A dealer in survey instruments fits out aircraft for land surveyors, quarries and power-line owners. It needs a six-rotor survey drone that carries a LiDAR scanner and its camera over sites that are slow or unsafe to walk. Crews carry it assembled in a van, fly from rough ground, and exchange packs and scanner by hand. The pilot needs a live view from level to straight down. Local rules call for lamps and remote identification.

The scanner is given: 1.4 kg, 100 wide, 203 long and 142 mm high to its lens, hung by four M4 threads at 52 x 32 mm on its top. It takes 12 V, 35 W, through M8 plugs, and a survey antenna on SMA.

The maker is a light-aircraft equipment works with machining, sheet, welding, composites, moulding, casting, printing and electronics at hand or at regular suppliers.

| Target | Value |
|---|---|
| Yearly volume | 100 |
| Payload, with mount, pilot's camera and survey antenna | 2.75 kg |
| Take-off mass, full payload | at most 12 kg |
| Flight time with the scanner | 20 min |
| Full thrust | at least 1.7 times take-off weight |
| One motor lost | lift left for a controlled descent |
| Width over turning rotors | at most 1,300 mm |
| Height with antenna | at most 700 mm |
| View under the scanner | clear cone of 90 degrees |
| Ground clearance | at least 60 mm |
| Touchdown on hard ground | 0.5 m/s, no damage |
| Hover vibration kept from scanner | at least 70% |
| Weather | closed body IP54, -10 to 40 °C |
| Packs and scanner | released without tools |
| Works cost without scanner | at most 6,500 euros |

## Design

**What the flight and the landing ask**

At the 12 kg limit the aircraft weighs 118 N. A thrust of 1.7 times that is 200 N, or 33 N a rotor. If one motor stops, its opposite must idle, and four rotors carry 29 N each. I therefore want 34 N a rotor.

Rigid legs at 0.5 m/s on hard ground give about 8 g, an estimate. I size the gear at 10.5 kg: 8 x 9.81 x 10.5 / 2 = 412 N a skid.

**1. Rotors that fit the van**

With 15 mm between discs, the 1,300 mm limit admits propellers of 423 mm. They would save about a tenth of hover power, but use all the width and raise full torque from 0.70 to 0.78 N m. I take 381 mm propellers on a 396 mm radius: 2 x 396 + 381 = 1,173 mm. Each arm is rolled 3 degrees, alternately, to help in yaw. This takes about 3 mm from every second gap.

| Each rotor | Needed | Available |
|---|---|---|
| Hover, 16 N at 4,800 rpm | 0.33 N m | 0.45 N m lasting |
| Full, 34 N at 7,000 rpm | 0.70 N m, 30 A | 0.80 N m peak, 45 A controller |

The propeller sits directly on a bought 400 rpm/V motor with two 686 bearings; a reducer would add mass and wear. Two 22.2 V, 12 Ah packs hold 533 Wh.

**2. Aluminium or carbon**

A carbon airframe would save about 0.7 kg. At 100 a year its moulds and hand lay-up work against the cost limit. I use aluminium sheet and extrusion under a formed polycarbonate shell, and accept the mass.

**3. A frame that does not twist between arms**

A cast hub needs walls of about 3 mm and a pattern. Two 1.21 mm decks, 42 mm apart, do the work with less metal. Sixteen milled sockets join them to the arms, and six folded webs close the outer sockets into a ring, so the decks cannot twist between arms.

The arms are 6063-T6 extrusions, 30 x 35 mm with a 1 mm wall. At full thrust a side arm bends with 34 x 255 mm = 8.7 N m, about 10 MPa away from its holes, so stiffness governs. I estimate the first arm modes at 109 to 132 Hz. Hover is at 80 to 84 Hz, but full thrust, at 117 Hz, falls among them. Balanced propellers and short bursts must cover that. I estimate under 5 MPa in an arm from a balanced propeller there; this is to be measured at full thrust, and a thicker arm wall must follow if it is much more.

**4. Legs outside the scanner's view**

Retracting legs would clear the view, but need drives and locks. Fixed skids 289 mm from the middle lie about 75 degrees off the vertical seen from the scanner's window; the cone needs 45. The legs lean 26.5 degrees and end under the side arms, where all their screws reach sockets.

Skids and legs are 28.575 x 0.9 mm tube. Where the leg leaves its upper spigot, 412 N x 129 mm = 53 N m over 525 mm³ gives 101 MPa, against 240 for 6061-T6. Welding softens it to about 96 MPa, so the welded foot and sleeve have thick walls, the skid has a bonded liner under its weld, and the thin legs are bonded.

**5. A scanner that comes off by hand and hangs softly**

Screwing the scanner to the belly is cheaper, but needs tools and passes on every vibration. Instead it carries a folded saddle, drawn up under two braces by draw latches. Two pins aft of the middle allow one way round only. The inertial unit is inside the scanner, so small play at the pins does not spoil its alignment.

Each latch draws with 2 x 16 N/mm x 5.5 mm = 176 N, against its landing share of 1.6 x 8 x 9.81 / 2 = 63 N, with saddle and latches. The scanner's centre lies about 30 mm aft of the latches. At 8 g its 1.4 kg tips about the front feet with 110 N x 54 mm = 5.9 N m, and the latches hold 352 N x 24 mm = 8.4 N m.

Twelve gel isolators of 4 N/mm carry 1.9 kg: √(48,000 / 1.9) / 2π = 25 Hz. At 80 Hz about a tenth passes vertically. I estimate 33 Hz sideways, where about a fifth passes.

**6. Packs, pilot's camera and antenna**

The packs lie side by side in a folded tray between frame and scanner. Two padded lips stop them in front, and they slide out at the tail once the straps are open. The tray's screws go into sockets, not into thin deck alone.

The pilot's camera tilts from -20 to 90 degrees. Even 100 g held 20 mm off its axis needs 0.02 N m, against the servo's lasting 0.1. The survey antenna stands on a mast above the shell, with its ground disc at 534.5 mm.

**7. Keeping water out of the electronics**

The shell stands on foam tape, foam fills the collars round the arms, and glands take the leads through the lower deck. A membrane lets air to the barometer, and two felted drains let water out. The shell grows more than the deck, so its nose and tail screws sit in slots. Its wells are too deep to draw from sheet and are separate inserts.

**8. Power and leads**

Each pack has a keyed XT90 to the power board. A 14 AWG pair runs from there to a controller on each arm's keel, which cools it. Phase leads lie in a slack coil, so their bullets can be drawn out under the motor. The board has separate 5 V converters for flight electronics and auxiliaries. The scanner's and camera's leads hang in loops.

**Making, at 100 a year**

- Decks, cross plates and flanges: laser-cut 6061-T6, which needs no dies.
- Webs, tray, braces and saddle: laser-cut and folded 5052-H32, which takes tight bends.
- Sockets, tip mounts and keepers: milled. Mast, liners and skid caps: turned.
- Arms, legs and skids: sawn and drilled.
- Shell and cover: polycarbonate formed over simple tools, then trimmed. An injection mould would not pay back.
- Small housings, clamps and plugs: sintered nylon, which needs no mould and allows undercuts.
- Motors, controllers, propellers, packs, latches, isolators, radios and connectors: bought.

**Assembly and service**

1. Solder the power board on the bench, fit it to the lower deck and bed its battery sockets in silicone.
2. Build each arm complete, except for its propeller.
3. Screw arms and webs into a ring while a driver reaches the middle. Lower it onto the deck, plug it in, and close it with the upper deck.
4. Fit flight controller and radios, then legs, battery tray and camera.
5. Join braces and cross plates aside, where the isolator screws can be reached; screw them to the tray.
6. Fit the scanner, lower the shell, plug in its leads through the hatch, and close the cover.
7. Fit packs, and propellers last.

Motor and lamp unscrew from the arm in place; the controller does once the arm is out, as the lower deck covers its screws. Two screws hold each leg sensor's box.

**Check against the brief**

- Volume: not shown yet. 100 a year is about two aircraft a week, by processes without costly moulds, but the hours for each are still to be worked out.
- Payload 2.75 kg: met for lift. It includes the mount, the pilot's camera and the survey antenna, so the latches carry only the 1.4 kg scanner and about 0.2 kg of saddle and latches. At 8 g these tip with 5.9 + 0.4 = 6.3 N m. The loosest fit leaves 2 x 16 N/mm x 4.2 mm = 134 N a latch, and the pair then holds 268 N x 24 mm = 6.4 N m. That is too close to call, so the scanner's seating is to be tested at 8 g with the loosest fit. A scanner of 2.75 kg hung as far aft would begin to rock at about 6 g even at the nominal fit, and must not be flown on these latches. Even one of 2.05 kg, which would fill the payload, tips with 161 N x 54 mm + 0.4 = 9.1 N m at 8 g, against 8.4. Any heavier scanner, or a failed seating test, therefore calls for stiffer latch springs.
- Take-off mass: met by tally. Platform 7.8, payload 2.75 and cables about 0.29 make 10.84 kg, against 12. The specification's 9.0 kg is a low estimate; an aircraft must be weighed.
- Flight time: to be tested. At 1,300 W, 20 minutes take 433 of 533 Wh at about 9.8 kg. With this scanner the aircraft is nearer 10.2 kg, which takes about 460 Wh. At full payload I expect about 18 minutes from the same 460 Wh.
- Thrust: met, 204 / 106 N = 1.9 at 21.3 V. It falls with the square of the voltage and reaches 1.7 at about 20 V, so the aircraft must land before the packs drop that far.
- Motor loss: lift is there, 27 N needed from each of four rotors, above their lasting torque: 0.33 x 27 / 16 = 0.56 N m against 0.45. How long the windings bear that must be worked out and must outlast the descent. Yaw is given up; descent to be tested.
- Width: met, 1,173 mm of 1,300. Height: met, 622 mm of 700.
- View: met, as the skids lie about 75 degrees off the vertical and the cone needs 45. Ground clearance: met, with 77 mm under the survey camera against 60. Low on the right leg the compass would lie farther from the heavy currents, but at 46 mm from the skid's axis its box would hang 32 mm above the ground, 28 mm too low, where tall grass or a stone beside the skid can strike it. It therefore sits at 115 mm, level with the left leg's box: 32 + 69 x cos 26.5° = 94 mm. This brings the compass 62 mm nearer to the currents in the arm, so it is to be tested at full current.
- Touchdown: to be tested. The legs have no spring, and 10.84 kg adds 3% to the sizing load.
- Vibration: about 80% kept out at worst by estimate; to be tested.
- Weather and temperature: to be tested. The motors are open. The battery sockets have no gasket in the deck and would let splashes in, so they are bedded in silicone.
- Tool-free exchange: packs met. The scanner's latches are hand-worked; its SMA nut is to be tried with fingers, and a plug with a knurled nut must replace it if they cannot tighten it.
- Tilting view, lamps and remote identification: fitted.
- Cost: not costed. Aluminium, sheet work, formed plastic and bought drives serve it, but whether it stays within 6,500 euros is open until parts and hours are priced.

Other trade-offs: the arms do not fold, and the pilot's camera shares the video radio's fuse.

The packs are paralleled without a main fuse and must be charged and fitted as a pair. A short or an unequal pair of packs could start a fire, so each pack's lead needs a fuse, and an ideal diode that keeps a full pack from feeding an empty one. The fuses must be sized so that one pack alone can still bring the aircraft down. This need is missed. At full payload one pack alone carries about 1,530 W / 22.2 V = 69 A in hover, but full thrust takes 180 A, and its plug bears 120 A in bursts. The fuse's rating and delay, the current at which the packs' own protection boards cut off, a thrust limit for one pack, and the diode's place and cooling have to be worked out together.

The model that follows has neither fuses nor diodes in the packs' leads yet; both must be added before its release.

design.py (build123d, millimetres) builds the pieces and their assembly, and ends with product, the parts list, where each made piece names the folder of its shop programs. Its other words: bodies: what moves as one, the first standing still; joins: how the copies of a body hold; joints: a tree, each at 0 in the pose drawn; stops: copies that meet at the end of a range; loops: pins that close a linkage; followers: pushed along until they touch; springs: their two ends; cables: drawn only; order: each copy with the way it comes from, and how far; show: about six seconds of the product at work; along: threaded on before the wire is fixed; yearly: how many are made in a year; spec: the ratings, loads, sizes and flows of such a product; drives: what moves each axis; tools: tool points with their payload; balances: it walks, flies, swims or balances. Part 1 of 4:

FILE: design.py
"""Survey hexacopter with LiDAR. The nose points to -y, the aircraft's left side to +x."""

from functools import cache
from math import atan2, cos, degrees, pi, radians, sin, sqrt, tan

from build123d import *


UP = (Align.CENTER, Align.CENTER, Align.MIN)
DOWN = (Align.CENTER, Align.CENTER, Align.MAX)
SIDES = (1, -1)


def turned(x, y, angle):
    a = radians(angle)
    return x * cos(a) - y * sin(a), x * sin(a) + y * cos(a)


def quarters(x, y):
    return [(i * x, j * y) for i in SIDES for j in SIDES]


# Stock and standard holes
LIGHT, THIN, THICK, HEAVY, PLATE = 0.91, 1.21, 1.9, 2.66, 7.94  # aluminium sheet
M3_CLEAR, M3_CLOSE, M4_CLEAR, CLINCH_HOLE, INSERT_HOLE, PILOT = 3.4, 3.2, 4.5, 4.2, 4.0, 1.7
GLUE, PAINT_FILM = 0.1, 0.05  # a bond line, and a coat of paint
GLAND_D, GLAND_PITCH, GLAND_THREAD, GLAND_HOLE, GLAND_NUT_T, GLAND_LEAD = 8, 1.25, 6, 8.2, 4, 3  # M8 cable gland, and the lead that it shuts on
SEAL_T, BACKING_T = 0.5, 0.8  # washers on each side of the shell

# Rotors: station 0 is on the left (+x), and the others follow anticlockwise
STATIONS = range(6)
ARM_STEP = 60
MOTOR_R = 396
CANT = 3  # each arm is rolled so far, in turn one way and the other, to help in yaw
HAND = [1 - 2 * (k % 2) for k in STATIONS]  # 1 turns anticlockwise
BLADE_ANGLE = (90, -21, 28, 89, -37, 27)
LAMP_STATIONS, LEG_STATIONS = (0, 1, 2, 3), (0, 3)

# Arms
ARM_Z = 387
ARM_W, ARM_SIDE, ARM_KEEL, ARM_KEEL_W, ARM_EDGE_R = 30, 11, 20, 14, 3
ARM_WALL = 1
ARM_IN = 66
ARM_OUT, ARM_SLANT = 355, 15
# Held by decks and webs, the arms first swing on their own at 109 to 132 Hz. The rotors turn at 83 Hz in hover and stay under 100 Hz in a climb, a turn or wind;
# only a burst of 1.7 times the weight reaches the first of them, and a balanced propeller then loads an arm with under 5 MPa
SOCKET_AT = ((72, 88, 103, 138), (72, 168), (72, 168))  # on the side arm, which carries the battery tray and a leg, and on the two that follow it
SOCKET_T, SOCKET_W, SOCKET_UP, SOCKET_DOWN, SOCKET_SCREW_Y = 6, 48, 18, 24, 20.5
SOCKET_WAIST, SOCKET_EAR, SOCKET_THREAD, SOCKET_DRILL = 35, 11, 7, 8.5
SOCKET_GAP = 0.2  # a side, filled with epoxy: the extrusion may be 0.3 over its size, and slides in painted
OUTER_SOCKET_W, WEB_SCREW_Y, WEB_SCREW_PITCH = 62, 27, 31  # each arm's last socket has lugs for two webs
WEB_H, WEB_BEND, WEB_BEND_Y, WEB_TAB_L, WEB_HOLE, WEB_HOLE_PITCH = 40, 1, 32.5, 10.5, 20, 30
ARM_PIN_D, ARM_PIN_L, ARM_PIN_HOLE = 3, 6, 3.1  # through the keel and its socket, into the lower deck
ARM_PIN_SEAT = ARM_PIN_D - 0.02  # reamed undersize: only its press keeps the pin in the socket
TRIM_T, TRIM_L = 0.8, 2.5  # rubber on the arm's inner end
ESC_SIZE, ESC_R, ESC_SCREW, ESC_THREAD = (30, 13, 7), 120, 8, 5  # on the keel inside the arm, which cools it

# Arm tips, about the motor's axis and the arm's
TIP_END = ARM_OUT - MOTOR_R
SEAT_Z, SEAT_T, SEAT_R, SEAT_NOSE, SEAT_NOSE_R, SEAT_RELIEF = 5.5, 4, 22, 30, 7, 11
TONGUE_X, TONGUE_W, TONGUE_R, RIB_T, RIB_Z, RIB_END = -78, 22, 1, 3.5, -9, -22
CROSS_X, CROSS_Z = -60, -4
PLUG_FLANGE, PLUG_WALL, PHASE_SLOT_R = 2, 1.2, 3
PHASE_SLOT, PHASE_X, LAMP_HOLE, LAMP_LEAD_Z = (17, 12), -33.5, 3, -14
POWER_WIRE = 3.4  # 14 AWG in silicone
TONGUE_WINDOW, TONGUE_WINDOW_X = (24, 14), -62
BUNG_X, BUNG_T, BUNG_SQUEEZE = -47.5, 3, 0.5
CHANNEL_W, CHANNEL_H = TONGUE_W - 2 * RIB_T, SEAT_Z - SEAT_T - RIB_Z + 2 * GLUE
PHASE_Z = SEAT_Z - SEAT_T - CHANNEL_H / 2
BULLET_D, BULLET_L, BULLET_X = 4.6, 22, -86
BULLET_AT = [(-4.2, PHASE_Z - 2), (0, PHASE_Z + 2.6), (4.2, PHASE_Z - 2)]  # they pass between the tip's screws
SLACK_FROM, SLACK_TO, SLACK_R, SLACK_Z, SLACK_TURNS = 155, 290, 9, -2, 2.5  # behind the bullets the phase leads lie in a coil, with over 60 to spare
LAMP_LEAD_D, LAMP_SEAL_L, LAMP_SEAL_X, LAMP_SEAL_SQUEEZE = 2, 4, -43.2, 0.1

# Motor of the 5208 class: four M3 on a 25 circle below, a 4 pilot and two M3 at 12 above
MOTOR_D, MOTOR_H, MOTOR_BASE_D, MOTOR_FOOT_D, MOTOR_PCD = 60, 29, 55, 39, 25
STATOR_D, STATOR_Z, STATOR_H, SLOTS, POLES, TUBE_D, TUBE_TOP = 52, 13, 8, 24, 22, 16, 23
SHAFT_D, BEARING_D, BEARING_W, BEARING_Z = 6, 13, 5, (2, 18)  # 686 bearings
PILOT_D, PROP_SCREW_PITCH = 4, 12

# Propeller 15 x 7: radius, chord, blade angle, thickness, height of the pitch axis over the seat
PROP_D, HUB_D, HUB_T, LEAD_SHARE, CAMBER = 381, 20, 4.5, 0.38, 0.04
BLADE = [(0, 16, 0, 3.6, 2.25), (12, 17, 3, 3.6, 2.4), (26, 25, 15, 3.4, 3.6), (42, 38, 22, 3.2, 4.4), (62, 44, 21, 3, 4.5), (95, 41, 16, 2.7, 4.2),
         (130, 35, 12.5, 2.3, 4), (160, 28, 10.5, 1.9, 4), (180, 20, 9.5, 1.6, 4), (PROP_D / 2, 9, 9.5, 1.2, 4)]
BLADE_EDGE, BLADE_SECTIONS = 0.5, 49
WASHER_D = 19

# Navigation lamps, hung under the motor seat
LAMP_D, LAMP_COLLAR_D, LAMP_COLLAR_H, LAMP_H, LAMP_CAP_T, LAMP_HOOD_ARC = 37.6, 39, 5.5, 32, 3, 150
WINDOW_D, WINDOW_WALL = 34.925, 1.5
LAMP_SCREW_Y, LAMP_FLOOR, LAMP_SPIGOT = 12, 3.5, 2
LAMP_BOARD = (18, 26, 1.6)
WINDOW_H = LAMP_H - LAMP_CAP_T - LAMP_FLOOR

# Decks
DECK_TOP = ARM_Z - SOCKET_DOWN
DECK_Z = DECK_TOP - THIN
UPPER_Z = ARM_Z + SOCKET_UP
UPPER_TOP = UPPER_Z + THIN
LOBE_R, LOBE_W, LOBE_EDGE, CAMERA_LEADS_Y = 134, 52, 5, 100
COLLAR_FLOOR_W, FLOOR_CHAMFER = 49, 3
DECK_OVER = (4.5, 5)  # beyond the dome, at its sides and at its ends
VENT_AT, VENT_HOLE, VENT_PATCH = (0, 110), 9, (19, 0.3)
DRAIN_AT, DRAIN_HOLE, DRAIN_WICK = [(-25, -205), (25, 205)], 3, (10, 1)  # at nose and tail, where water runs when the aircraft pitches

# Body: an ellipsoid on a nearly upright band, with a flat cheek on each side
BODY_A, BODY_B, COVER_TOP, BAND_Z, BAND_DRAFT = 148, 221, 526, 386, 3
SKIN, GASKET_T, GASKET_SQUEEZE = 1.3, 0.8, 0.4
COVER_RISE = SKIN + GASKET_T  # the cover laps over the shell
BODY_TOP, SHELL_FOOT = COVER_TOP - COVER_RISE, DECK_TOP + GASKET_T
LIP_BACK, LIP_CORNER = 1, 6  # the lip round the shell's foot ends so far inside the deck, and stays on the tape when it grows by 0.8
FOOT_TAPE_W, FOOT_AT, FOOT_W, FOOT_H, FOOT_BOSS = 6, (44, -199), 16, 14, 9  # a foot holds the nose down on its tape, and another the tail
CHEEK_X, CHEEK_LEAN, LEDGE_Z = 126, 13, 412.3
LEDGE_SCREW = (132, 40)
HATCH_NOSE, HATCH_X, HATCH_Y = 140, 106, 76
HATCH_RIM, HATCH_OPEN_Y = 9, 121
HATCH_SCREW_Y = 130
TAB_Y, TAB_W, TAB_R, TAB_T, TAB_PAD = 52, 12, 136, 1.6, (5, 20)  # about the opening's edge
TAB_SLOPE, TAB_DEPTH, TAB_GAP, TAB_BARB, TAB_PRESS = 40, 13, 2.4, 1.5, 0.25
SHORT_POST_L = 5  # under the shell's ledges and under the power board
WELLS = [(72, 131, 30, 448), (97, 97, 16, 452)]  # x, y, diameter and floor; mirrored to all four quarters
WELL_CORNER, RIM_R = 2, 2.5
WELL_WALL, WELL_PLAY, WELL_FLANGE, MAST_FLOOR = 1.2, 0.2, 7, 3
NOSE_W, NOSE_Y, NOSE_FLOOR, NOSE_DRAFT = 44, -146, 470, 6
COLLAR_R, COLLAR_END = 17.6, (153, 204, 204)  # at the side arm, and at the two that follow it
COLLAR_BLEND, COLLAR_SPARE = 2.5, 5  # the collars are formed so much longer, with closed ends
COLLAR_FROM, COLLAR_SEAL_T, COLLAR_SEAL_BACK, COLLAR_SQUEEZE = 128, 3, 2.5, 0.8
RIVET_NUT_HOLE, SMA_HOLE, PATCH_HOLE = 5, 6.5, 6
PATCH_SIZE, PATCH_Y = (34, 28, 11), -163
SMA_Y, SMA_Z = 88, 436
BELLY_AERIALS = {"Control radio": (-112, -84), "Video radio": (-116, 66), "Remote ID module": (-44, -146)}  # they look down past the packs
BELLY_AERIAL_L, BULKHEAD_THREAD, SMA_NUT_T = 80, 8, 2
ADAPTER_AT, ADAPTER_THREAD, ADAPTER_TOP = (-98, 104), 9.5, 7  # takes the survey antenna's lead through the deck

# Antenna mast, in the rear right well
MAST_D, MAST_TOP, MAST_BORE, MAST_ROOF = 22.225, 534.5, 17, 6
MAST_THREAD, MAST_PITCH, MAST_SPIGOT, MAST_RELIEF, MAST_UNDERCUT = 20, 1, 8, 2, 0.7
SMA_D, SMA_PITCH = 6.35, 0.706  # SMA, 1/4-36
DISC_D, ANTENNA_D, ANTENNA_H, ANTENNA_GAP = 94, 37, 81, 5
JACK_THREAD, JACK_FERRULE = 7, (4.2, 8)
MAST_X, MAST_Y, MAST_Z = -WELLS[0][0], WELLS[0][1], WELLS[0][3]

# Landing gear
TUBE_OD, TUBE_WALL = 28.575, 0.9
SKID_X, SKID_L, SKID_CAP_T, SKID_CAP_L, LEG_LEAN = 289, 500, 1.5, 10, 26.5
SKID_CAP_SPIGOT, SKID_CAP_BORE, SKID_CAP_FLOOR, SKID_CAP_EDGE, VENT_D = TUBE_OD - 2 * (TUBE_WALL + GLUE), 23, 2, 0.5, 4
SKID_Z = TUBE_OD / 2
STOUT_WALL, LINER_L = 2.2, 100  # the tube of the skid's liner and the leg's foot
LEG_FOOT_FROM, LEG_FROM, LEG_TO, LEG_PIN_AT = 5, 40, 346, 325  # along the leg, from the skid's axis
LEG_FOOT_SPIGOT = 45
LEG_PIN_D, LEG_PIN_L = 4, 30
SLEEVE_OD, SLEEVE_WALL = 31.75, 4
SPIGOT_D, SPIGOT_L, SPIGOT_LEAD = TUBE_OD - 2 * TUBE_WALL - 3 * GLUE, 57, 0.5  # two diameters of bond inside the leg
LEG_FLANGE_Z = DECK_Z - PLATE
SLEEVE_TO = (LEG_FLANGE_Z - SKID_Z) / cos(radians(LEG_LEAN))
LEG_TOP_X = SKID_X - SLEEVE_TO * sin(radians(LEG_LEAN))
LEG_FLANGE_X, LEG_FLANGE_W, LEG_SCREW_X = (96, 145), 56, SOCKET_AT[0][2:]  # all four screws go into arm sockets
LEG_BOX_AT, LEG_TIE_AT = 115, 182  # along the leg; each box hangs 94 above the ground
LEG_BOX, LEG_BOX_OFF, LEG_BOX_WALL = (30, 30, 18), (-46, -14), 1.8
LEG_BOX_SEAM, LEG_BOX_HOLES = (7, 0.6), (-9, 4, 1.5)
CLAMP_OD, CLAMP_H, CLAMP_SPLIT, CLAMP_SCREW_Y, CLAMP_SEAT, CLAMP_BORE = 46, 11, 1, 18.5, 4.5, 4.8
BOX_TONGUE_X, BOX_TONGUE_W, BOX_PLAY, BOX_SCREWS, CLAMP_TAIL = -18, 14, 0.2, (-23, -28), (30.5, 5)
KEY_D, KEY_L, KEY_HOLE = 3.8, 2.5, 4  # a peg in the clamp and a hole in the leg set each box's height and heading
LEG_SENSORS = ("Rangefinder", "Compass")  # left and right; the compass lies far from the heavy currents

# Battery bay
PACK, PACK_X, STRAP_W, STRAP_T, STRAP_X = (76, 184, 54), 39, 20, 1, 20
BAY_Z, BAY_HALF, BAY_FOOT_Y, BAY_NECK_Y, BAY_NECK_Z = 299.5, 80, 57, 32, 345
BAY_RIM_H, BAY_BLEND = 15, 10  # each wall runs on as a rim to the floor's ends, and carries the posts
BAY_FLANGE_X, BAY_SCREW = 95, (SOCKET_AT[0][1], SOCKET_SCREW_Y)  # all four screws go through the deck into arm sockets
BAY_FLOOR, MAT_T = BAY_Z + THICK, 2
LIP_SPAN, LIP_H, LIP_PAD = (36, 60), 14, (20, 10)  # two lips at the front stop the packs
PACK_Z = BAY_FLOOR + MAT_T
POST_X, POST_Y, POST_L = (38, 71), 74, 18  # the outer posts stand clear of the rim's bend
INNER_POST, INNER_POST_EDGE = (57, 45), 7  # a second row, against which the cross plate levers
XT90_AT, XT90_BODY, XT90_NOSE, XT90_SCREW = (20, -112), (21, 10.4, 3), (18, 7.4, 2.1), 14  # length, width and keyed corner
XT90_PITCH, XT90_PIN, XT90_SLEEVE, XT90_SPREAD = 11, 4.5, 6, 0.02
XT60_BODY, XT60_NOSE, XT60_H = (15.5, 8.1, 2.5), (13.3, 6, 1.9), (8, 15.5, 24)  # tops of base, nose and plug
XT60_PITCH, XT60_PIN, XT60_SLEEVE, XT60_LEAD_Z = 7.2, 3.5, 4.3, 20

# Payload mount
CROSS_TOP = BAY_FLOOR - POST_L
CROSS_BAR = (66, 84)
BRACE_X, BRACE_ROOT_Y, BRACE_SPLAY, BRACE_L, BRACE_BEND = 60, 34, 33, 102, 2
BRACE_SEAT_Z, BRACE_LOW_Z, BRACE_SEAT_W, BRACE_SEAT_Y = 225, 194, 22, 26
EAR_FROM, EAR_W, EAR_R, EAR_SCREWS = 63, 48, 6, [(76, 15), (76, 36), (92, 25.5)]
DAMPER_D, DAMPER_HOLE, DAMPER_GAP, DAMPER_HEAD, DAMPER_FLANGE = 13, 8, 2.5, 4.5, 0.5
DAMPER_SLEEVE = 5.5  # stands on the ear, round the hole of its clinch nut
BRACE_TOP = CROSS_TOP - THICK - DAMPER_GAP
PAD_T, PAD_FROM, PAD_L, PAD_FOOT, PAD_RELIEF, PAD_RIB_W, PAD_PLAY, PAD_WRAP = 3.5, 40, 48, 10, 0.5, 20, 0.2, 2
SADDLE_TOP = BRACE_SEAT_Z - PAD_T
SADDLE_X, SADDLE_W, SADDLE_LEG_W, SADDLE_LOW, SADDLE_BEND = 57.5, 52, 38, 158, 3
PIN_X, PIN_Y, PIN_D, PIN_L, PIN_PRESS, PIN_HOLE = 46, 10, 4, 14, 0.07, 4.2  # both pins lie aft of the middle, so the scanner goes on one way only
SCANNER_SCREW = (26, 16)
KEEPER_W, KEEPER_H, KEEPER_T, KEEPER_TOP, KEEPER_LIP, KEEPER_STEP, KEEPER_SCREW = 48, 19, 12, 222, 5, 4, (16, 11.5)
LATCH_Z, LATCH_SCREW_Y = 178, 12.5

# Scanner, with its camera module behind
SCANNER_W, SCANNER_Y, SCANNER_LOW, SCANNER_R, SCANNER_WALL = 100, (-60, 74), 81, (40, 12), 2
SCANNER_TOP = SADDLE_TOP - HEAVY
MODULE_W, MODULE_END, MODULE_Z = 80, 143, (96, 158)
MODULE_RECESS, MODULE_RECESS_AT = (14, 12, 2), (26, 34)
BUTTON_AT, BUTTON_D, BUTTON_COLLAR = (54, 123), 12, (18, 1)
SCANNER_CAP, SCANNER_CAP_AT, SCANNER_SMA_AT = (10, 10), (21, -33), (5, -35)
SCANNER_PORTS, SCANNER_COAX_PORT = ((-26, 190), (-26, 171)), (-4, 180.5)  # x and z on its back: supply, time pulse and antenna

# Forward camera
TILT_Y, TILT_Z = -214, 315
CASE, CASE_FRONT, CASE_BACK, CASE_WALL, FACE_T, FACE_SCREW = 41, -16, 19, 2, 2, 14.5
FORK_LEAN, FORK_R, FORK_LEFT, FORK_RIGHT = 40, 17, (21, 29), (-29, -25)
FORK_COVER_T, FORK_COVER_SCREW = 2.5, 12
FORK_FOOT, FORK_FOOT_T, FORK_SCREW = (30, 76), 4, [(-12, 40), (12, 40), (0, 66)]  # behind the tilt axis
SERVO, SERVO_AXIS, SERVO_EARS, SERVO_HOLES = (29, 14, 35), 7, 40, 35
HORN, HORN_PLAY, SERVO_BOSS = (12, 6, 2), 0.4, (5.4, 7.2)

# Boards and avionics
BOARD_T = 1.6
POWER_D, POWER_POST_R, POWER_PAD_R = 116, 51, 50
HEAT_PAD, HEAT_PAD_AT = (70, 30, 4), (-3, 4)
POWER_POSTS = [(POWER_POST_R * cos(radians(a)), POWER_POST_R * sin(radians(a))) for a in (30, 150, 210, 330)]
BATTERY_PADS = {(side, pole): (side * (6 if pole > 0 else 5.5), -34 if pole > 0 else -49) for side in SIDES for pole in SIDES}
BATTERY_WIRE_HOLE, XT60_HOLE = 4.4, 4.5
POWER_Z = DECK_Z + SHORT_POST_L
POWER_PLUGS = {"flight": (0, 50), "scanner": (0, 41), "video": (0, 32)}
FLIGHT, FLIGHT_HOLE, LID_H, LID_WALL = 76, 33, 13, 1.5
SOFT_H = 10  # the board rides on the gel between each mount's two tapped inserts
FLIGHT_Z = UPPER_TOP + SOFT_H
FLIGHT_PLUG_AT, FLIGHT_PLUG_STEP = 33, 13
FLIGHT_PLUGS = {name: turned(FLIGHT_PLUG_AT, (k - 1.5) * FLIGHT_PLUG_STEP, 90 * edge) for edge, row in enumerate([
    ("Remote ID module", "arm 0", "Rangefinder", "Control radio"), ("arm 1", "power", "scanner", "arm 2"),
    ("Video radio", "Compass", "arm 3", "Navigation receiver"), ("arm 4", "debug", "servo", "arm 5")]) for k, name in enumerate(row)}
RADIO, RADIO_SCREW, RADIO_R = (46, 30, 13), 27, 94
RADIO_AT = {"Control radio": 30, "Video radio": 150, "Navigation receiver": 210, "Remote ID module": 330}
GLAND_AT = {"camera": (9, -128), "servo": (-9, -128), "scanner supply": (-98, 68), "time pulse": (-108, 86), "Rangefinder": (108, 46), "Compass": (-108, 46)}  # the packs slide out at the tail, clear of them

SOCKETS = [(k, r) for k in STATIONS for r in SOCKET_AT[k % 3]]
SOCKET_SCREWS = [turned(r, s * SOCKET_SCREW_Y, ARM_STEP * k) for k, r in SOCKETS for s in SIDES]
OUTER = [r == SOCKET_AT[k % 3][-1] for k, r in SOCKETS]
END_WEBS = (1, 4)  # the stations after which a web crosses the tail and the nose
ARM_PIN_HOLES = [turned(r, HAND[k] * (SOCKET_DOWN + THIN / 2) * tan(radians(CANT)), ARM_STEP * k) for k, r in SOCKETS]  # off the middle, so each socket fits with its own cant only
FOOT_SCREWS = [(s * FOOT_AT[0], s * FOOT_AT[1]) for s in SIDES]
MOTOR_SCREWS = [turned(MOTOR_PCD / 2, 0, 45 + 90 * k) for k in range(4)]
XT90_SCREWS = [(s * XT90_AT[0] + e * XT90_SCREW, XT90_AT[1]) for s in SIDES for e in SIDES]
XT90_CONTACTS = [(s * (XT90_AT[0] + pole * XT90_PITCH / 2), XT90_AT[1]) for s in SIDES for pole in SIDES]
FORK_SCREWS = [(x, TILT_Y + y) for x, y in FORK_SCREW]
RADIO_SCREWS = [turned(RADIO_R, s * RADIO_SCREW, a) for a in RADIO_AT.values() for s in SIDES]
POSTS = [p for x in POST_X for p in quarters(x, POST_Y)] + quarters(*INNER_POST)


# ---------------------------------------------------------------- Body

def dome(inset):
    """The plain dome and its band, so far inside the outer skin."""
    a, b, c = BODY_A - inset, BODY_B - inset, BODY_TOP - BAND_Z - inset
    lean = radians(BAND_DRAFT)
    start = atan2(c * sin(lean), a * cos(lean))  # where the band runs into the ellipse
    x, z, low = a * cos(start), BAND_Z + c * sin(start), DECK_TOP - 20
    with BuildPart() as body:
        with BuildSketch(Plane.XZ):
            with BuildLine():
                add(Edge.make_ellipse(a, c, start_angle=degrees(start), end_angle=90).moved(Pos(0, BAND_Z)))
                Polyline((0, BAND_Z + c), (0, low), (x + (z - low) * tan(lean), low), (x, z))
            make_face()
        revolve(axis=Axis.Z)
    return body.part.solid().rotate(Axis.Z, ARM_STEP).transform_geometry(Matrix([[1, 0, 0, 0], [0, b / a, 0, 0], [0, 0, 1, 0]]))


def hatch(grow):
    """The cover's outline from above."""
    with BuildSketch(Plane.XY.offset(LEDGE_Z + 30)) as outline:
        Polygon((0, -HATCH_NOSE), (HATCH_X, -HATCH_Y), (HATCH_X, HATCH_Y), (0, HATCH_NOSE), (-HATCH_X, HATCH_Y), (-HATCH_X, -HATCH_Y), align=None)
        offset(amount=grow, kind=Kind.INTERSECTION)
        fillet(outline.vertices(), max(4 + grow, 4 if grow < -5 else 1))
    return outline.sketch


def hatch_opening():
    with BuildSketch(Plane.XY.offset(LEDGE_Z + 30)) as opening:
        add(hatch(-HATCH_RIM).moved(Pos(0, 0, -LEDGE_Z - 30)))
        Rectangle(2 * BODY_A, 2 * HATCH_OPEN_Y, mode=Mode.INTERSECT)  # leaves a tab for each screw
        fillet(opening.vertices().filter_by(lambda v: abs(abs(v.Y) - HATCH_OPEN_Y) < 0.01), 6)
    return opening.sketch


def collar_section(inset):
    r, low = COLLAR_R - inset, DECK_TOP - 20 - ARM_Z
    x, z = turned(r, 0, BAND_DRAFT)
    foot = x + (z - low) * tan(radians(BAND_DRAFT))
    with BuildSketch() as arch:
        with BuildLine():
            ThreePointArc((x, z), (0, r), (-x, z))
            Polyline((-x, z), (-foot, low), (foot, low), (x, z))
        make_face()
    return arch.sketch


@cache
def body_form(inset):
    """The whole body as a solid, so far inside the outer skin, before its collars are trimmed."""
    with BuildPart() as body:
        add(dome(inset))
        with BuildSketch(Plane.XZ) as cheeks:
            x, z = CHEEK_X - inset * (1 / cos(radians(CHEEK_LEAN)) - tan(radians(CHEEK_LEAN))), LEDGE_Z - inset
            Polygon((x, z), (200, z), (200, z + 90), (x - 90 * tan(radians(CHEEK_LEAN)), z + 90), align=None)
            fillet(cheeks.vertices().group_by(Axis.Y)[0].sort_by(Axis.X)[0], 2 + inset)
            mirror(about=Plane.YZ)
        extrude(amount=BODY_B, both=True, mode=Mode.SUBTRACT)
        with BuildPart(mode=Mode.PRIVATE) as recess:
            with BuildSketch(Plane.XY.offset(NOSE_FLOOR - inset)):
                with Locations((0, NOSE_Y - 31)):
                    RectangleRounded(NOSE_W - 4 + 2 * inset, 58 + 2 * inset, 4 + inset)
            extrude(amount=30, taper=-NOSE_DRAFT)
        add(recess.part, mode=Mode.SUBTRACT)
        skin = max(body.faces(), key=lambda f: f.area)
        fillet([e for rim in skin.inner_wires() for e in rim.edges()], RIM_R - inset)
        for k in STATIONS:
            with BuildPart(mode=Mode.PRIVATE) as collar:
                end = COLLAR_END[k % 3] + COLLAR_SPARE
                extrude(Pos(COLLAR_FROM, 0, ARM_Z) * (Plane.YZ * collar_section(inset)), amount=end + COLLAR_SPARE - COLLAR_FROM, dir=(1, 0, 0))
                split(bisect_by=Plane((end, 0, ARM_Z), z_dir=(1, 0, tan(radians(BAND_DRAFT)))), keep=Keep.BOTTOM)
            add(collar.part.rotate(Axis.Z, ARM_STEP * k))
        low = body.faces().filter_by(lambda f: f.geom_type in (GeomType.PLANE, GeomType.CYLINDER) and DECK_TOP < f.bounding_box().max.Z < ARM_Z + COLLAR_R + 1)
        domed = body.faces().filter_by(GeomType.BSPLINE)
        fillet(list(set(low.edges()) & set(domed.edges())), COLLAR_BLEND + inset)
    return body.part


def on_dome(y, inset):
    """A place on the middle line of the dome, with z along the normal."""
    b, c = BODY_B - inset, BODY_TOP - BAND_Z - inset
    z = c * sqrt(1 - (y / b) ** 2)
    return Location(Plane((0, y, BAND_Z + z), x_dir=(1, 0, 0), z_dir=(0, y / b ** 2, z / c ** 2)))


HATCH_SCREWS = [on_dome(s * HATCH_SCREW_Y, -COVER_RISE) for s in SIDES]
SMA_PLACE = Pos(CHEEK_X - (SMA_Z - LEDGE_Z) * tan(radians(CHEEK_LEAN)), SMA_Y, SMA_Z) * Rot(0, 90 - CHEEK_LEAN, 0)


def make_body_shell():
    with BuildPart() as shell:
        add(body_form(0))
        with Locations((0, 0, SHELL_FOOT)):
            Box(3 * BODY_A, 3 * BODY_B, SKIN, align=UP)  # the lip
        add(body_form(SKIN), mode=Mode.SUBTRACT)
        extrude(Plane.XY.offset(SHELL_FOOT) * shell_plan(), amount=BODY_TOP, dir=(0, 0, 1), mode=Mode.INTERSECT)
        extrude(hatch_opening(), amount=100, mode=Mode.SUBTRACT)
        with Locations(*[(x, y, LEDGE_Z) for x, y in quarters(*LEDGE_SCREW)]):
            Cylinder(M3_CLEAR / 2, 6, mode=Mode.SUBTRACT)
        for x, y, d, floor in WELLS:
            with Locations(*[(u, v, floor) for u, v in quarters(x, y)]):
                Cylinder(d / 2 + WELL_WALL + WELL_PLAY, 50, align=UP, mode=Mode.SUBTRACT)
        with Locations((0, PATCH_Y, NOSE_FLOOR)):
            Cylinder(PATCH_HOLE / 2, 6, mode=Mode.SUBTRACT)
        with Locations(*HATCH_SCREWS):
            Cylinder(RIVET_NUT_HOLE / 2, 12, mode=Mode.SUBTRACT)
        with Locations(SMA_PLACE):
            Cylinder(SMA_HOLE / 2, 6, mode=Mode.SUBTRACT)
    return shell.part


def well_pair(side, floors):
    """The two wells of a rear quarter, on a flange that is bonded under the skin."""
    # The wells are too deep to draw from sheet, and are set in
    wells = [(side * x, y, d, floor) for x, y, d, floor in WELLS]
    with BuildPart() as cups:
        for (x, y, d, floor), thick in zip(wells, floors):
            with Locations((x, y, floor - thick)):
                Cylinder(d / 2 + WELL_WALL, 50, align=UP)
        add(dome(0), mode=Mode.INTERSECT)
    with BuildPart() as pair:
        with BuildSketch(Plane.XY.offset(LEDGE_Z)):
            for x, y, d, _ in wells:
                with Locations((x, y)):
                    Circle(d / 2 + WELL_WALL + WELL_FLANGE)
            SlotArc(Edge.make_line(wells[0][:2], wells[1][:2]), 3 * WELL_FLANGE)
        extrude(amount=100)
        add(dome(SKIN + GLUE), mode=Mode.INTERSECT)
        add(dome(SKIN + GLUE + WELL_WALL), mode=Mode.SUBTRACT)
        add(cups.part)
        for x, y, d, floor in wells:
            with Locations((x, y, floor)):
                Cylinder(d / 2, 60, align=UP, mode=Mode.SUBTRACT)
            fillet(pair.faces().filter_by(Plane.XY).sort_by_distance((x, y, floor))[0].edges(), WELL_CORNER)
    return pair.part


def make_well_insert():
    return well_pair(1, (WELL_WALL, WELL_WALL))


def make_mirrored_well_insert():
    return well_pair(-1, (WELL_WALL, WELL_WALL))


def make_mast_well_insert():
    with BuildPart() as insert:
        add(well_pair(-1, (MAST_FLOOR, WELL_WALL)))
        with Locations((MAST_X, MAST_Y, MAST_Z)):
            Cylinder(MAST_THREAD / 2 + 0.25, 3 * MAST_FLOOR, mode=Mode.SUBTRACT)
    return insert.part


def make_shell_foot():
    # Bonded inside the band; its boss meets the deck when the tape is squeezed by a third
    with BuildPart() as foot:
        with Locations((*FOOT_AT, DECK_TOP + 2)):
            Box(FOOT_W, 20, FOOT_H - 2, align=(Align.CENTER, Align.MAX, Align.MIN))
        add(dome(SKIN + GLUE), mode=Mode.INTERSECT)
        with Locations((*FOOT_AT, DECK_TOP)):
            Cylinder(FOOT_BOSS / 2, FOOT_H, align=UP)
            Cylinder(INSERT_HOLE / 2, 8, align=UP, mode=Mode.SUBTRACT)
    return foot.part


def make_collar_seal():
    """Fills the collar round its arm. Lies flat as the arm's socket does, and is turned over with it."""
    # Closed-cell foam
    with BuildPart() as seal:
        with BuildSketch():
            add(collar_section(SKIN - COLLAR_SQUEEZE))
            split(bisect_by=Plane.XZ.offset(ARM_Z - SHELL_FOOT), keep=Keep.BOTTOM)
            add(arm_section().rotate(Axis.Z, CANT), mode=Mode.SUBTRACT)
        extrude(amount=COLLAR_SEAL_T / 2, both=True)
    return seal.part


def make_top_cover():
    with BuildPart() as cover:
        extrude(hatch(0), amount=100)
        add(dome(-COVER_RISE), mode=Mode.INTERSECT)
        add(dome(-GASKET_T), mode=Mode.SUBTRACT)
        with Locations(*HATCH_SCREWS):
            Cylinder(M3_CLEAR / 2, 8, mode=Mode.SUBTRACT)
    return cover.part


def make_cover_gasket():
    # Foam tape round the rim
    with BuildPart() as gasket:
        extrude(hatch(-1), amount=100)
        extrude(hatch(-4.5), amount=100, mode=Mode.SUBTRACT)
        add(dome(-GASKET_T - GASKET_SQUEEZE), mode=Mode.INTERSECT)
        add(dome(0), mode=Mode.SUBTRACT)
    return gasket.part


def tab_place(x, y):
    """On the side of the opening, with z along the dome's normal and x down its slope."""
    c = BODY_TOP - BAND_Z
    z = c * sqrt(1 - (x / BODY_A) ** 2 - (y / BODY_B) ** 2)
    normal = Vector(x / BODY_A ** 2, y / BODY_B ** 2, z / c ** 2).normalized()
    return Location(Plane((x, y, BAND_Z + z), x_dir=Vector(0, normal.Z, -normal.Y).cross(normal) * x, z_dir=normal))


TAB_PLACES = [tab_place(x, y) for x, y in quarters(HATCH_X - HATCH_RIM, TAB_Y)]


def make_cover_tab():
    # A spring clip, whose barb snaps under the shell's rim and holds the cover's side on the gasket; it lets go at a pull of about 15 N
    slope = tan(radians(TAB_SLOPE))
    rim, face = -SKIN / cos(radians(TAB_SLOPE)), -GLUE  # the opening's lower edge, and the free leg's face; y is plumb
    middle, top = face - TAB_T - TAB_GAP / 2, GASKET_T - GLUE
    with BuildSketch() as spring:
        add(bend_section((middle, -TAB_DEPTH), TAB_GAP / 2, TAB_T, 180, 360))
        Polygon((face - TAB_T, -TAB_DEPTH), (face, -TAB_DEPTH), (face, rim - 6), (TAB_BARB, rim - TAB_BARB * slope), (face, rim + TAB_PRESS), (face, -0.5), (face - TAB_T, -0.5), align=None)
        with Locations((middle - TAB_GAP / 2, -TAB_DEPTH)):
            Rectangle(TAB_T, TAB_DEPTH - (middle - TAB_GAP / 2) * slope, align=(Align.MAX, Align.MIN))
    with BuildPart() as tab:
        with BuildSketch(Plane.XZ):
            add(bend_section((0, -TAB_R), TAB_R + top - TAB_T, TAB_T, *(90 + degrees(s / TAB_R) for s in TAB_PAD)))
            add(spring.sketch.rotate(Axis.Z, TAB_SLOPE))
        extrude(amount=TAB_W / 2, both=True)
    return tab.part


def deck_plan(inset):
    """The body's foot, with a floor under each collar."""
    with BuildSketch() as floor:
        Rectangle(40, COLLAR_FLOOR_W - 2 * inset, align=(Align.MAX, Align.CENTER))
        chamfer(floor.vertices().group_by(Axis.X)[-1], FLOOR_CHAMFER)
    with BuildSketch() as plan:
        Ellipse(BODY_A + DECK_OVER[0] - inset, BODY_B + DECK_OVER[1] - inset)
        with Locations(*[Rot(0, 0, ARM_STEP * k) * Pos(COLLAR_END[k % 3] + LIP_BACK - inset, 0) for k in STATIONS]):
            add(floor.sketch)
    return plan.sketch


def shell_plan():
    """The line along which lip and collars are trimmed."""
    with BuildSketch() as plan:
        add(deck_plan(LIP_BACK))
        straight, curved = (set(plan.edges().filter_by(kind).vertices()) for kind in (GeomType.LINE, GeomType.ELLIPSE))
        fillet(list(straight & curved), LIP_CORNER)
    return plan.sketch


def keyed(length, width, corner):
    """The outline of an XT plug: the two corners at its minus end, toward -x, are cut off."""
    with BuildSketch() as outline:
        Rectangle(length, width)
        chamfer(outline.vertices().group_by(Axis.X)[0], corner)
        fillet(outline.vertices().group_by(Axis.X)[-1], 0.8)
    return outline.sketch


XT90_PLACES = [Pos(s * XT90_AT[0], XT90_AT[1]) * Rot(0, 0, 90 - 90 * s) for s in SIDES]  # the plus pins lie outboard


def make_lower_deck():
    with BuildPart() as deck:
        with BuildSketch():
            add(deck_plan(0))
            with Locations(*SOCKET_SCREWS, *XT90_SCREWS):
                Circle(M3_CLEAR / 2, mode=Mode.SUBTRACT)
            with Locations(*ARM_PIN_HOLES):
                Circle(M3_CLOSE / 2, mode=Mode.SUBTRACT)
            with Locations(*FORK_SCREWS, *POWER_POSTS):
                Circle(CLINCH_HOLE / 2, mode=Mode.SUBTRACT)
            with Locations(*GLAND_AT.values()):
                Circle(GLAND_HOLE / 2, mode=Mode.SUBTRACT)
            with Locations(*DRAIN_AT):
                Circle(DRAIN_HOLE / 2, mode=Mode.SUBTRACT)
            with Locations(*BELLY_AERIALS.values(), ADAPTER_AT):
                Circle(SMA_HOLE / 2, mode=Mode.SUBTRACT)
            with Locations(VENT_AT):
                Circle(VENT_HOLE / 2, mode=Mode.SUBTRACT)
            with Locations(*FOOT_SCREWS):
                SlotOverall(M3_CLEAR + 1.6, M3_CLEAR, rotation=90, mode=Mode.SUBTRACT)  # the shell grows more than the deck
            with Locations(*XT90_PLACES):
                add(keyed(XT90_BODY[0] + 0.6, XT90_BODY[1] + 0.6, XT90_BODY[2]), mode=Mode.SUBTRACT)
        extrude(amount=THIN)
    return deck.part


def make_foot_gasket():
    # Foam tape round the deck's rim, on which the shell stands
    with BuildPart() as gasket:
        with BuildSketch():
            add(deck_plan(0))
            add(deck_plan(FOOT_TAPE_W), mode=Mode.SUBTRACT)
        extrude(amount=GASKET_T + GASKET_SQUEEZE)
    return gasket.part


def make_vent_patch():
    # Lets air through to the barometer, and no water
    with BuildPart() as patch:
        Cylinder(VENT_PATCH[0] / 2, VENT_PATCH[1], align=UP)
    return patch.part


def make_drain_wick():
    # Draws water off the deck and out through its hole, and stops spray from below
    with BuildPart() as wick:
        Cylinder(DRAIN_WICK[0] / 2, DRAIN_WICK[1], align=UP)
    return wick.part


def make_upper_deck():
    with BuildPart() as deck:
        with BuildSketch():
            Polygon(*[turned(LOBE_R, s * LOBE_W / 2, ARM_STEP * k) for k in STATIONS for s in (-1, 1)], align=None)
            with Locations(*[Rot(0, 0, ARM_STEP * k) * Pos(SOCKET_AT[k % 3][-1] + LOBE_EDGE, 0) for k in STATIONS]):
                RectangleRounded(60, LOBE_W, 3, align=(Align.MAX, Align.CENTER))
            with Locations(*[(s * (LEDGE_SCREW[0] - 14), 0) for s in SIDES]):
                RectangleRounded(41, 2 * LEDGE_SCREW[1] + 14, 7)  # wings that carry the shell
            for k in STATIONS:
                first, *_, last = SOCKET_AT[k % 3]
                with Locations(Rot(0, 0, ARM_STEP * k) * Pos((first + last) / 2, 0)):
                    RectangleRounded(last - first - 18, 24, 8, mode=Mode.SUBTRACT)
            with Locations((0, -CAMERA_LEADS_Y)):
                RectangleRounded(24, 26, 8, mode=Mode.SUBTRACT)  # the forward camera's leads come up here
            with PolarLocations(52, 4):
                RectangleRounded(14, 46, 6, mode=Mode.SUBTRACT)  # the signal leads come up here
            with Locations(*SOCKET_SCREWS, *quarters(FLIGHT_HOLE, FLIGHT_HOLE)):
                Circle(M3_CLEAR / 2, mode=Mode.SUBTRACT)
            with Locations(*RADIO_SCREWS, *quarters(*LEDGE_SCREW)):
                Circle(CLINCH_HOLE / 2, mode=Mode.SUBTRACT)
        extrude(amount=THIN)
    return deck.part


# ---------------------------------------------------------------- Arms

def arm_section(grow=0):
    """Round above and keeled below, about the centre of the round."""
    half = ARM_W / 2
    with BuildSketch() as section:
        with BuildLine():
            Polyline((half, 0), (half, -ARM_SIDE), (ARM_KEEL_W / 2, -ARM_KEEL), (-ARM_KEEL_W / 2, -ARM_KEEL), (-half, -ARM_SIDE), (-half, 0))
            ThreePointArc((-half, 0), (0, half), (half, 0))
        make_face()
        fillet(section.vertices().filter_by(lambda v: v.Y < -1), ARM_EDGE_R)
        if grow:
            offset(amount=grow)
    return section.sketch


def slant(x):
    """The plane of the arm's outer end, through x on its axis."""
    return Plane((x, 0, 0), x_dir=(0, 1, 0), z_dir=(cos(radians(ARM_SLANT)), 0, -sin(radians(ARM_SLANT))))


def arm_tube(sockets):
    with BuildPart() as arm:
        extrude(Plane.YZ * (arm_section() - arm_section(-ARM_WALL)), amount=ARM_OUT - ARM_IN + 10, dir=(1, 0, 0))
        split(bisect_by=slant(ARM_OUT - ARM_IN), keep=Keep.BOTTOM)
        with Locations((MOTOR_R + CROSS_X - ARM_IN, 0, CROSS_Z)):
            Cylinder(M3_CLEAR / 2, 2 * ARM_W, rotation=(90, 0, 0), mode=Mode.SUBTRACT)
        with Locations(*[(r - ARM_IN, 0, -ARM_KEEL) for r in sockets]):
            Cylinder(ARM_PIN_HOLE / 2, 3 * ARM_WALL, mode=Mode.SUBTRACT)
        with Locations(*[(ESC_R + s * ESC_SCREW - ARM_IN, 0, -ARM_KEEL) for s in SIDES]):
            Cylinder(M3_CLEAR / 2, 3 * ARM_WALL, mode=Mode.SUBTRACT)
    return arm.part


def make_arm():
    return arm_tube(SOCKET_AT[1])


def make_side_arm():
    return arm_tube(SOCKET_AT[0])


def make_edge_trim():
    """Keeps the leads off the sawn end of the arm."""
    with BuildPart() as trim:
        extrude(Plane.YZ.offset(-TRIM_T) * (arm_section(TRIM_T) - arm_section(-ARM_WALL - TRIM_T)), amount=TRIM_T + TRIM_L, dir=(1, 0, 0))
        extrude(Plane.YZ * (arm_section() - arm_section(-ARM_WALL)), amount=TRIM_L, dir=(1, 0, 0), mode=Mode.SUBTRACT)
    return trim.part


def socket_body(width):
    """Lies flat; y is up in the aircraft. Turned over, it rolls the arm the other way."""
    with BuildPart() as socket:
        with BuildSketch() as outline:
            with Locations((0, (SOCKET_UP - SOCKET_DOWN) / 2)):
                RectangleRounded(width, SOCKET_UP + SOCKET_DOWN, 1)
                with GridLocations(SOCKET_WAIST + 20, 1, 2, 1):
                    RectangleRounded(20, SOCKET_UP + SOCKET_DOWN - 2 * SOCKET_EAR, 4.5, mode=Mode.SUBTRACT)
            add(arm_section(SOCKET_GAP).rotate(Axis.Z, CANT), mode=Mode.SUBTRACT)
        extrude(amount=SOCKET_T / 2, both=True)
        mouth = [e for f in socket.faces().filter_by(Axis.Z) for e in f.inner_wires()[0].edges()]
        chamfer(mouth, 0.3)
        for y, way in ((SOCKET_UP, 90), (-SOCKET_DOWN, -90)):
            with Locations(*[Location((s * SOCKET_SCREW_Y, y, 0), (way, 0, 0)) for s in SIDES]):
                Cylinder(1.5, SOCKET_THREAD, align=UP, mode=Mode.SUBTRACT)  # M3
                Cylinder(1.25, SOCKET_DRILL, align=UP, mode=Mode.SUBTRACT)
        with Locations(Rot(0, 0, CANT) * Rot(90, 0, 0)):
            Cylinder(ARM_PIN_SEAT / 2, 2 * SOCKET_DOWN, align=UP, mode=Mode.SUBTRACT)
    return socket.part


def make_arm_socket():
    return socket_body(SOCKET_W)


LUG_HOLES = [(x, y + (SOCKET_UP - SOCKET_DOWN) / 2) for x, y in quarters(WEB_SCREW_Y, WEB_SCREW_PITCH / 2)]


def make_outer_socket():
    with BuildPart() as socket:
        add(socket_body(OUTER_SOCKET_W))
        with Locations(*LUG_HOLES):
            Hole(1.5)  # M3
    return socket.part


def web_ends(k):
    """In plan, where the web after station k bends away from its two sockets."""
    return [Vector(*turned(SOCKET_AT[j % 3][-1] - SOCKET_T / 2, s * WEB_BEND_Y, ARM_STEP * j)) for j, s in zip((k, k + 1), SIDES)]


def web_bends(k):
    """For the -x and the +x end of a web: its side, its angle, and how far before the corner its bend begins."""
    a, b = web_ends(k)
    first = (b - a).get_angle(Vector(*turned(0, 1, ARM_STEP * k)))
    return [(side, angle, (WEB_BEND + LIGHT) * tan(radians(angle / 2))) for side, angle in ((-1, first), (1, ARM_STEP - first))]


def web_panel(k):
    """Between the two bends."""
    (a, b), (left, right) = web_ends(k), (back for _, _, back in web_bends(k))
    with BuildSketch() as panel:
        with Locations(((left - right) / 2, 0)):
            Rectangle((b - a).length - left - right, WEB_H)
        with GridLocations(WEB_HOLE_PITCH, 1, 3, 1):
            Circle(WEB_HOLE / 2, mode=Mode.SUBTRACT)
    return panel.sketch


def web_tab(back):
    """x = 0 is the end of its bend."""
    with BuildSketch() as tab:
        Rectangle(WEB_TAB_L - back, WEB_H, align=(Align.MIN, Align.CENTER))
        fillet(tab.vertices().group_by(Axis.X)[-1], 2)
        with Locations((WEB_BEND_Y - WEB_SCREW_Y - back, 0)), GridLocations(1, WEB_SCREW_PITCH, 1, 2):
            Circle(M3_CLEAR / 2, mode=Mode.SUBTRACT)
    return tab.sketch


def web_body(k):
    """Lies on its outer face. Six webs join the outer sockets into a ring, so that the decks can't twist between the arms."""
    a, b = web_ends(k)
    with BuildPart() as web:
        extrude(web_panel(k), amount=LIGHT, dir=(0, 0, 1))
        for side, angle, back in web_bends(k):
            with BuildPart(mode=Mode.PRIVATE) as end:
                extrude(Plane.XZ * bend_section((0, 0), WEB_BEND, LIGHT, -90, angle - 90), amount=WEB_H / 2, both=True)
                extrude(Rot(0, -angle, 0) * Pos(0, 0, -WEB_BEND - LIGHT / 2) * web_tab(back), amount=LIGHT / 2, both=True)
            add(Rot(0, 0, 90 - 90 * side) * Pos((b - a).length / 2 - back, 0, WEB_BEND + LIGHT) * end.part)
    return web.part


def make_side_web():
    return web_body(0)


def make_end_web():
    return web_body(END_WEBS[0])


def seat_outline():
    with BuildSketch() as outline:
        lean = degrees(atan2(sqrt((SEAT_NOSE - SEAT_NOSE_R) ** 2 - (SEAT_R - SEAT_NOSE_R) ** 2), SEAT_R - SEAT_NOSE_R))
        a, b = turned(SEAT_R, 0, lean), turned(SEAT_NOSE_R, 0, lean)
        Circle(SEAT_R)
        with Locations((SEAT_NOSE - SEAT_NOSE_R, 0)):
            Circle(SEAT_NOSE_R)
        Polygon((a[0], -a[1]), (SEAT_NOSE - SEAT_NOSE_R + b[0], -b[1]), (SEAT_NOSE - SEAT_NOSE_R + b[0], b[1]), a, align=None)
        with Locations((TONGUE_X / 2, 0)):
            RectangleRounded(-TONGUE_X, TONGUE_W, TONGUE_R)
        fillet(outline.vertices().filter_by(lambda v: -SEAT_R < v.X < -10 and abs(abs(v.Y) - TONGUE_W / 2) < 0.01), 20)
    return outline.sketch


def make_tip_mount():
    with BuildPart() as mount:
        extrude(Plane.XY.offset(SEAT_Z - SEAT_T) * seat_outline(), amount=SEAT_T, dir=(0, 0, 1))
        with BuildSketch(Plane.XY.offset(RIB_Z)):
            with Locations(((TONGUE_X + RIB_END) / 2, 0)):
                RectangleRounded(RIB_END - TONGUE_X, TONGUE_W, TONGUE_R)
                Rectangle(-TONGUE_X, TONGUE_W - 2 * RIB_T, mode=Mode.SUBTRACT)  # the phase leads run between the ribs
        extrude(amount=SEAT_Z - SEAT_T - RIB_Z)
        with BuildSketch(Plane.XY.offset(SEAT_Z)):
            with Locations((PHASE_X, 0)):
                RectangleRounded(*PHASE_SLOT, PHASE_SLOT_R)  # the motor's leads come up here
            with Locations((TONGUE_WINDOW_X, 0)):
                RectangleRounded(*TONGUE_WINDOW, PHASE_SLOT_R)
        extrude(amount=-SEAT_T, mode=Mode.SUBTRACT)
        with Locations((0, 0, SEAT_Z)):
            Hole(SEAT_RELIEF / 2)
            with Locations(*MOTOR_SCREWS):
                Hole(M3_CLOSE / 2)
            with GridLocations(1, 2 * LAMP_SCREW_Y, 1, 2):
                Hole(1.5)  # M3
        with Locations((CROSS_X, 0, CROSS_Z)):
            Cylinder(1.5, ARM_W, rotation=(90, 0, 0), mode=Mode.SUBTRACT)  # M3
    return mount.part

def make_front_arm_plug():
    """For an arm with no lamp."""
    back, fit = Plane.YZ.offset(TONGUE_X), 2 * GLUE
    with BuildPart() as flange:
        extrude(back * arm_section(), amount=50, dir=(1, 0, 0))
        split(bisect_by=slant(TIP_END), keep=Keep.TOP)
        split(bisect_by=slant(TIP_END + PLUG_FLANGE), keep=Keep.BOTTOM)
    with BuildPart() as plug:
        extrude(back * arm_section(-ARM_WALL - fit), amount=50, dir=(1, 0, 0))
        chamfer(plug.faces().sort_by(Axis.X)[0].edges(), 0.4)
        split(bisect_by=slant(TIP_END), keep=Keep.BOTTOM)
        with BuildSketch(back):
            add(arm_section(-ARM_WALL - fit - PLUG_WALL))
            with Locations((0, (SEAT_Z + RIB_Z) / 2)):
                Rectangle(ARM_W, SEAT_Z - RIB_Z + 2 * PLUG_WALL + 2 * fit, mode=Mode.SUBTRACT)
            with Locations((0, -2)):
                Rectangle(CHANNEL_W, 2 * (-RIB_Z), mode=Mode.ADD)
        extrude(amount=BUNG_X - TONGUE_X, mode=Mode.SUBTRACT)
        add(flange.part)
        with BuildSketch(back):
            with Locations((0, (SEAT_Z + RIB_Z) / 2)):
                Rectangle(TONGUE_W + 2 * fit, SEAT_Z - RIB_Z + 2 * fit)
        extrude(amount=60, mode=Mode.SUBTRACT)
        with Locations((CROSS_X, 0, CROSS_Z)):
            Cylinder(M3_CLEAR / 2, 2 * ARM_W, rotation=(90, 0, 0), mode=Mode.SUBTRACT)
    return plug.part


def make_arm_plug():
    with BuildPart() as plug:
        add(make_front_arm_plug())
        with Locations((BUNG_X, 0, LAMP_LEAD_Z)):
            Cylinder(LAMP_HOLE / 2, 20, rotation=(0, 90, 0), mode=Mode.SUBTRACT)
    return plug.part


def make_lamp_lead_seal():
    # Squeezed between the lamp's lead and its hole in the arm plug
    with BuildPart() as seal:
        Cylinder(LAMP_HOLE / 2 + LAMP_SEAL_SQUEEZE, LAMP_SEAL_L, align=DOWN)
        chamfer(seal.edges().sort_by(Axis.Z)[0], 0.3)
        Hole(LAMP_LEAD_D / 2)
    return seal.part


def make_tip_bung():
    # Closes the channel round the phase leads, on a dab of silicone. With it drawn out, their bullets follow on the leads' slack, and the motor is unplugged outside the arm
    with BuildPart() as bung:
        with BuildSketch():
            RectangleRounded(CHANNEL_W + 2 * BUNG_SQUEEZE, CHANNEL_H + 2 * BUNG_SQUEEZE, BUNG_SQUEEZE)
            SlotOverall(3 * POWER_WIRE + 0.2, POWER_WIRE, mode=Mode.SUBTRACT)
        extrude(amount=BUNG_T)
    return bung.part


def make_phase_bullet():
    # A mated pair in its sleeves, with the lead drawn through it
    with BuildPart() as bullet:
        Cylinder(BULLET_D / 2, BULLET_L, align=UP)
        chamfer(bullet.edges().filter_by(GeomType.CIRCLE), 0.3)
        Hole(POWER_WIRE / 2)
    return bullet.part


def make_speed_controller():
    """z = 0 is the face of its heat plate."""
    with BuildPart() as esc:
        Box(*ESC_SIZE, align=UP)
        fillet(esc.edges().filter_by(Axis.X), 1.5)
        with GridLocations(2 * ESC_SCREW, 1, 2, 1):
            Cylinder(1.5, ESC_THREAD, align=UP, mode=Mode.SUBTRACT)  # M3
    return esc.part


# XT60, upright on the power board; z = 0 is the board's top. The live side has the sleeves

def make_arm_power_socket():
    with BuildPart() as socket:
        extrude(keyed(*XT60_BODY), amount=XT60_H[0], dir=(0, 0, 1))
        extrude(keyed(*XT60_NOSE), amount=XT60_H[1], dir=(0, 0, 1))
        with GridLocations(XT60_PITCH, 1, 2, 1):
            Cylinder(XT60_SLEEVE / 2, XT60_H[1], align=UP, mode=Mode.SUBTRACT)
    return socket.part


def make_arm_power_sleeve():
    with BuildPart() as sleeve:
        with Locations((0, 0, XT60_H[1])):
            Cylinder(XT60_SLEEVE / 2, XT60_H[1] + BOARD_T + 1, align=DOWN)
            Cylinder(XT60_PIN / 2, 8, align=DOWN, mode=Mode.SUBTRACT)
    return sleeve.part


def make_arm_power_plug():
    with BuildPart() as plug:
        extrude(Plane.XY.offset(XT60_H[0]) * keyed(*XT60_BODY), amount=XT60_H[2] - XT60_H[0], dir=(0, 0, 1))
        extrude(keyed(*XT60_NOSE), amount=XT60_H[1], dir=(0, 0, 1), mode=Mode.SUBTRACT)
        with GridLocations(XT60_PITCH, 1, 2, 1):
            Cylinder(XT60_SLEEVE / 2, XT60_H[2] - 1.5, align=UP, mode=Mode.SUBTRACT)
            with Locations(Pos(0, 0, XT60_LEAD_Z) * Rot(90, 0, 0)):
                Cylinder(POWER_WIRE / 2 + 0.1, XT60_BODY[1], align=UP, mode=Mode.SUBTRACT)  # the leads leave toward the arm
    return plug.part


def make_arm_power_pin():
    with BuildPart() as pin:
        with Locations((0, 0, XT60_H[1])):
            Cylinder(XT60_SLEEVE / 2, XT60_H[2] - XT60_H[1] - 1.5, align=UP)
            Cylinder((XT60_PIN + XT90_SPREAD) / 2, 7, align=DOWN)
        chamfer(pin.edges().sort_by(Axis.Z)[0], 0.5)
        with Locations((0, 0, XT60_H[1] - 1)), PolarLocations(0, 2, angular_range=180):
            Box(0.4, XT60_SLEEVE, 7, align=DOWN, mode=Mode.SUBTRACT)  # the slit pin springs in its sleeve
    return pin.part


# ---------------------------------------------------------------- Motor, bought as a unit

def make_motor_base():
    foot, rim = MOTOR_FOOT_D / 2, MOTOR_BASE_D / 2
    with BuildPart() as base:
        with BuildSketch(Plane.XZ):
            Polygon((5, 0), (foot, 0), (foot + 1, 1.5), (rim, 8), (rim, 10), (rim - 1.5, 10), (rim - 1.5, 8.5), (foot - 1, 2.5), (16, 2.5), (16, 5), (TUBE_D / 2, 5),
                    (TUBE_D / 2, TUBE_TOP), (BEARING_D / 2, TUBE_TOP), (BEARING_D / 2, BEARING_Z[1]), (5.5, BEARING_Z[1]), (5.5, BEARING_Z[0] + BEARING_W),
                    (BEARING_D / 2, BEARING_Z[0] + BEARING_W), (BEARING_D / 2, 0), align=None)
        revolve(axis=Axis.Z)
        with Locations((0, 0, 5.5)), PolarLocations(rim - 3, 8):
            Box(10, 13, 5.4, mode=Mode.SUBTRACT)  # cooling slots; the leads leave through one
        with Locations(*MOTOR_SCREWS):
            Cylinder(1.5, 5, align=UP, mode=Mode.SUBTRACT)  # M3
    return base.part


def make_motor_stator():
    with BuildPart() as stator:
        with BuildSketch(Plane.XY.offset(STATOR_Z)):
            Circle(STATOR_D / 2)
            Circle(STATOR_D / 2 - 1, mode=Mode.SUBTRACT)
            with PolarLocations(STATOR_D / 2, SLOTS, 180 / SLOTS):
                Rectangle(3, 1.4, mode=Mode.SUBTRACT)
            with PolarLocations(20, SLOTS):
                Rectangle(10.6, 2)
            Circle(15.5)
            Circle(TUBE_D / 2, mode=Mode.SUBTRACT)
        extrude(amount=STATOR_H)
    return stator.part


def make_motor_winding():
    with BuildPart() as winding:
        with BuildSketch(Plane.XY.offset(STATOR_Z - 2.4)):
            with PolarLocations(0, SLOTS):
                Polygon((15.8, -1.9), (24.6, -2.9), (24.6, 2.9), (15.8, 1.9), align=None)
        extrude(amount=STATOR_H + 4.8)
        with BuildSketch(Plane.XY.offset(STATOR_Z - 2.4)):
            Circle(16.5)
            Circle(14, mode=Mode.SUBTRACT)  # the wires that link the coils
        extrude(amount=2.4)
        with Locations((0, 0, STATOR_Z)), PolarLocations(20, SLOTS):
            Box(12, 2, STATOR_H, align=UP, mode=Mode.SUBTRACT)
    return winding.part


def make_motor_bearing():
    with BuildPart() as bearing:
        Cylinder(BEARING_D / 2, BEARING_W, align=UP)
        Hole(SHAFT_D / 2)
        with BuildSketch(Plane.XY, Plane.XY.offset(BEARING_W)):
            Circle(5.6)
            Circle(4, mode=Mode.SUBTRACT)  # the shields lie back
        extrude(amount=0.3, both=True, mode=Mode.SUBTRACT)
    return bearing.part


def make_motor_bell():
    rim = MOTOR_D / 2
    with BuildPart() as bell:
        with BuildSketch(Plane.XZ):
            Polygon((SHAFT_D / 2, TUBE_TOP + 0.05), (4, TUBE_TOP + 0.05), (4, 24), (13, 24), (14, 25.3), (26, 24), (27.6, 23.6), (27.6, 21.5), (rim - 0.8, 21.5), (rim, 23), (rim, 25),
                    (rim - 0.6, 25.6), (26, 25.8), (10, 27.4), (HUB_D / 2 - 0.5, MOTOR_H), (SHAFT_D / 2, MOTOR_H), align=None)
        revolve(axis=Axis.Z)
        with BuildSketch(Plane.XY.offset(20)) as windows:
            Circle(26)
            Circle(12, mode=Mode.SUBTRACT)
            with PolarLocations(20, 5, 18):
                Rectangle(24, 4.5, mode=Mode.SUBTRACT)  # five spokes
            fillet(windows.vertices(), 2)
        extrude(amount=10, mode=Mode.SUBTRACT)
        with Locations((0, 0, MOTOR_H)), GridLocations(PROP_SCREW_PITCH, 1, 2, 1):
            Hole(1.5)  # M3
    return bell.part


def make_motor_magnet_ring():
    gap = STATOR_D / 2 + 0.3
    with BuildPart() as ring:
        with BuildSketch(Plane.XY.offset(10.6)):
            Circle(MOTOR_D / 2 - 1)
            Circle(gap + 1.5, mode=Mode.SUBTRACT)
        extrude(amount=10.9)
        with BuildSketch(Plane.XY.offset(STATOR_Z)):
            with PolarLocations(gap + 0.9, POLES):
                Rectangle(1.8, 6)
        extrude(amount=STATOR_H)
    return ring.part


def make_motor_shaft():
    with BuildPart() as shaft:
        with BuildSketch(Plane.XZ):
            r = SHAFT_D / 2 - 0.01
            Polygon((0, 0.3), (r, 0.3), (r, 1.2), (2.5, 1.2), (2.5, 1.95), (r, 1.95), (r, TUBE_TOP + 0.05), (SHAFT_D / 2, TUBE_TOP + 0.05), (SHAFT_D / 2, MOTOR_H), (PILOT_D / 2 - 0.03, MOTOR_H),
                    (PILOT_D / 2 - 0.03, MOTOR_H + 3.6), (PILOT_D / 2 - 0.4, MOTOR_H + 4), (0, MOTOR_H + 4), align=None)
        revolve(axis=Axis.Z)
    return shaft.part
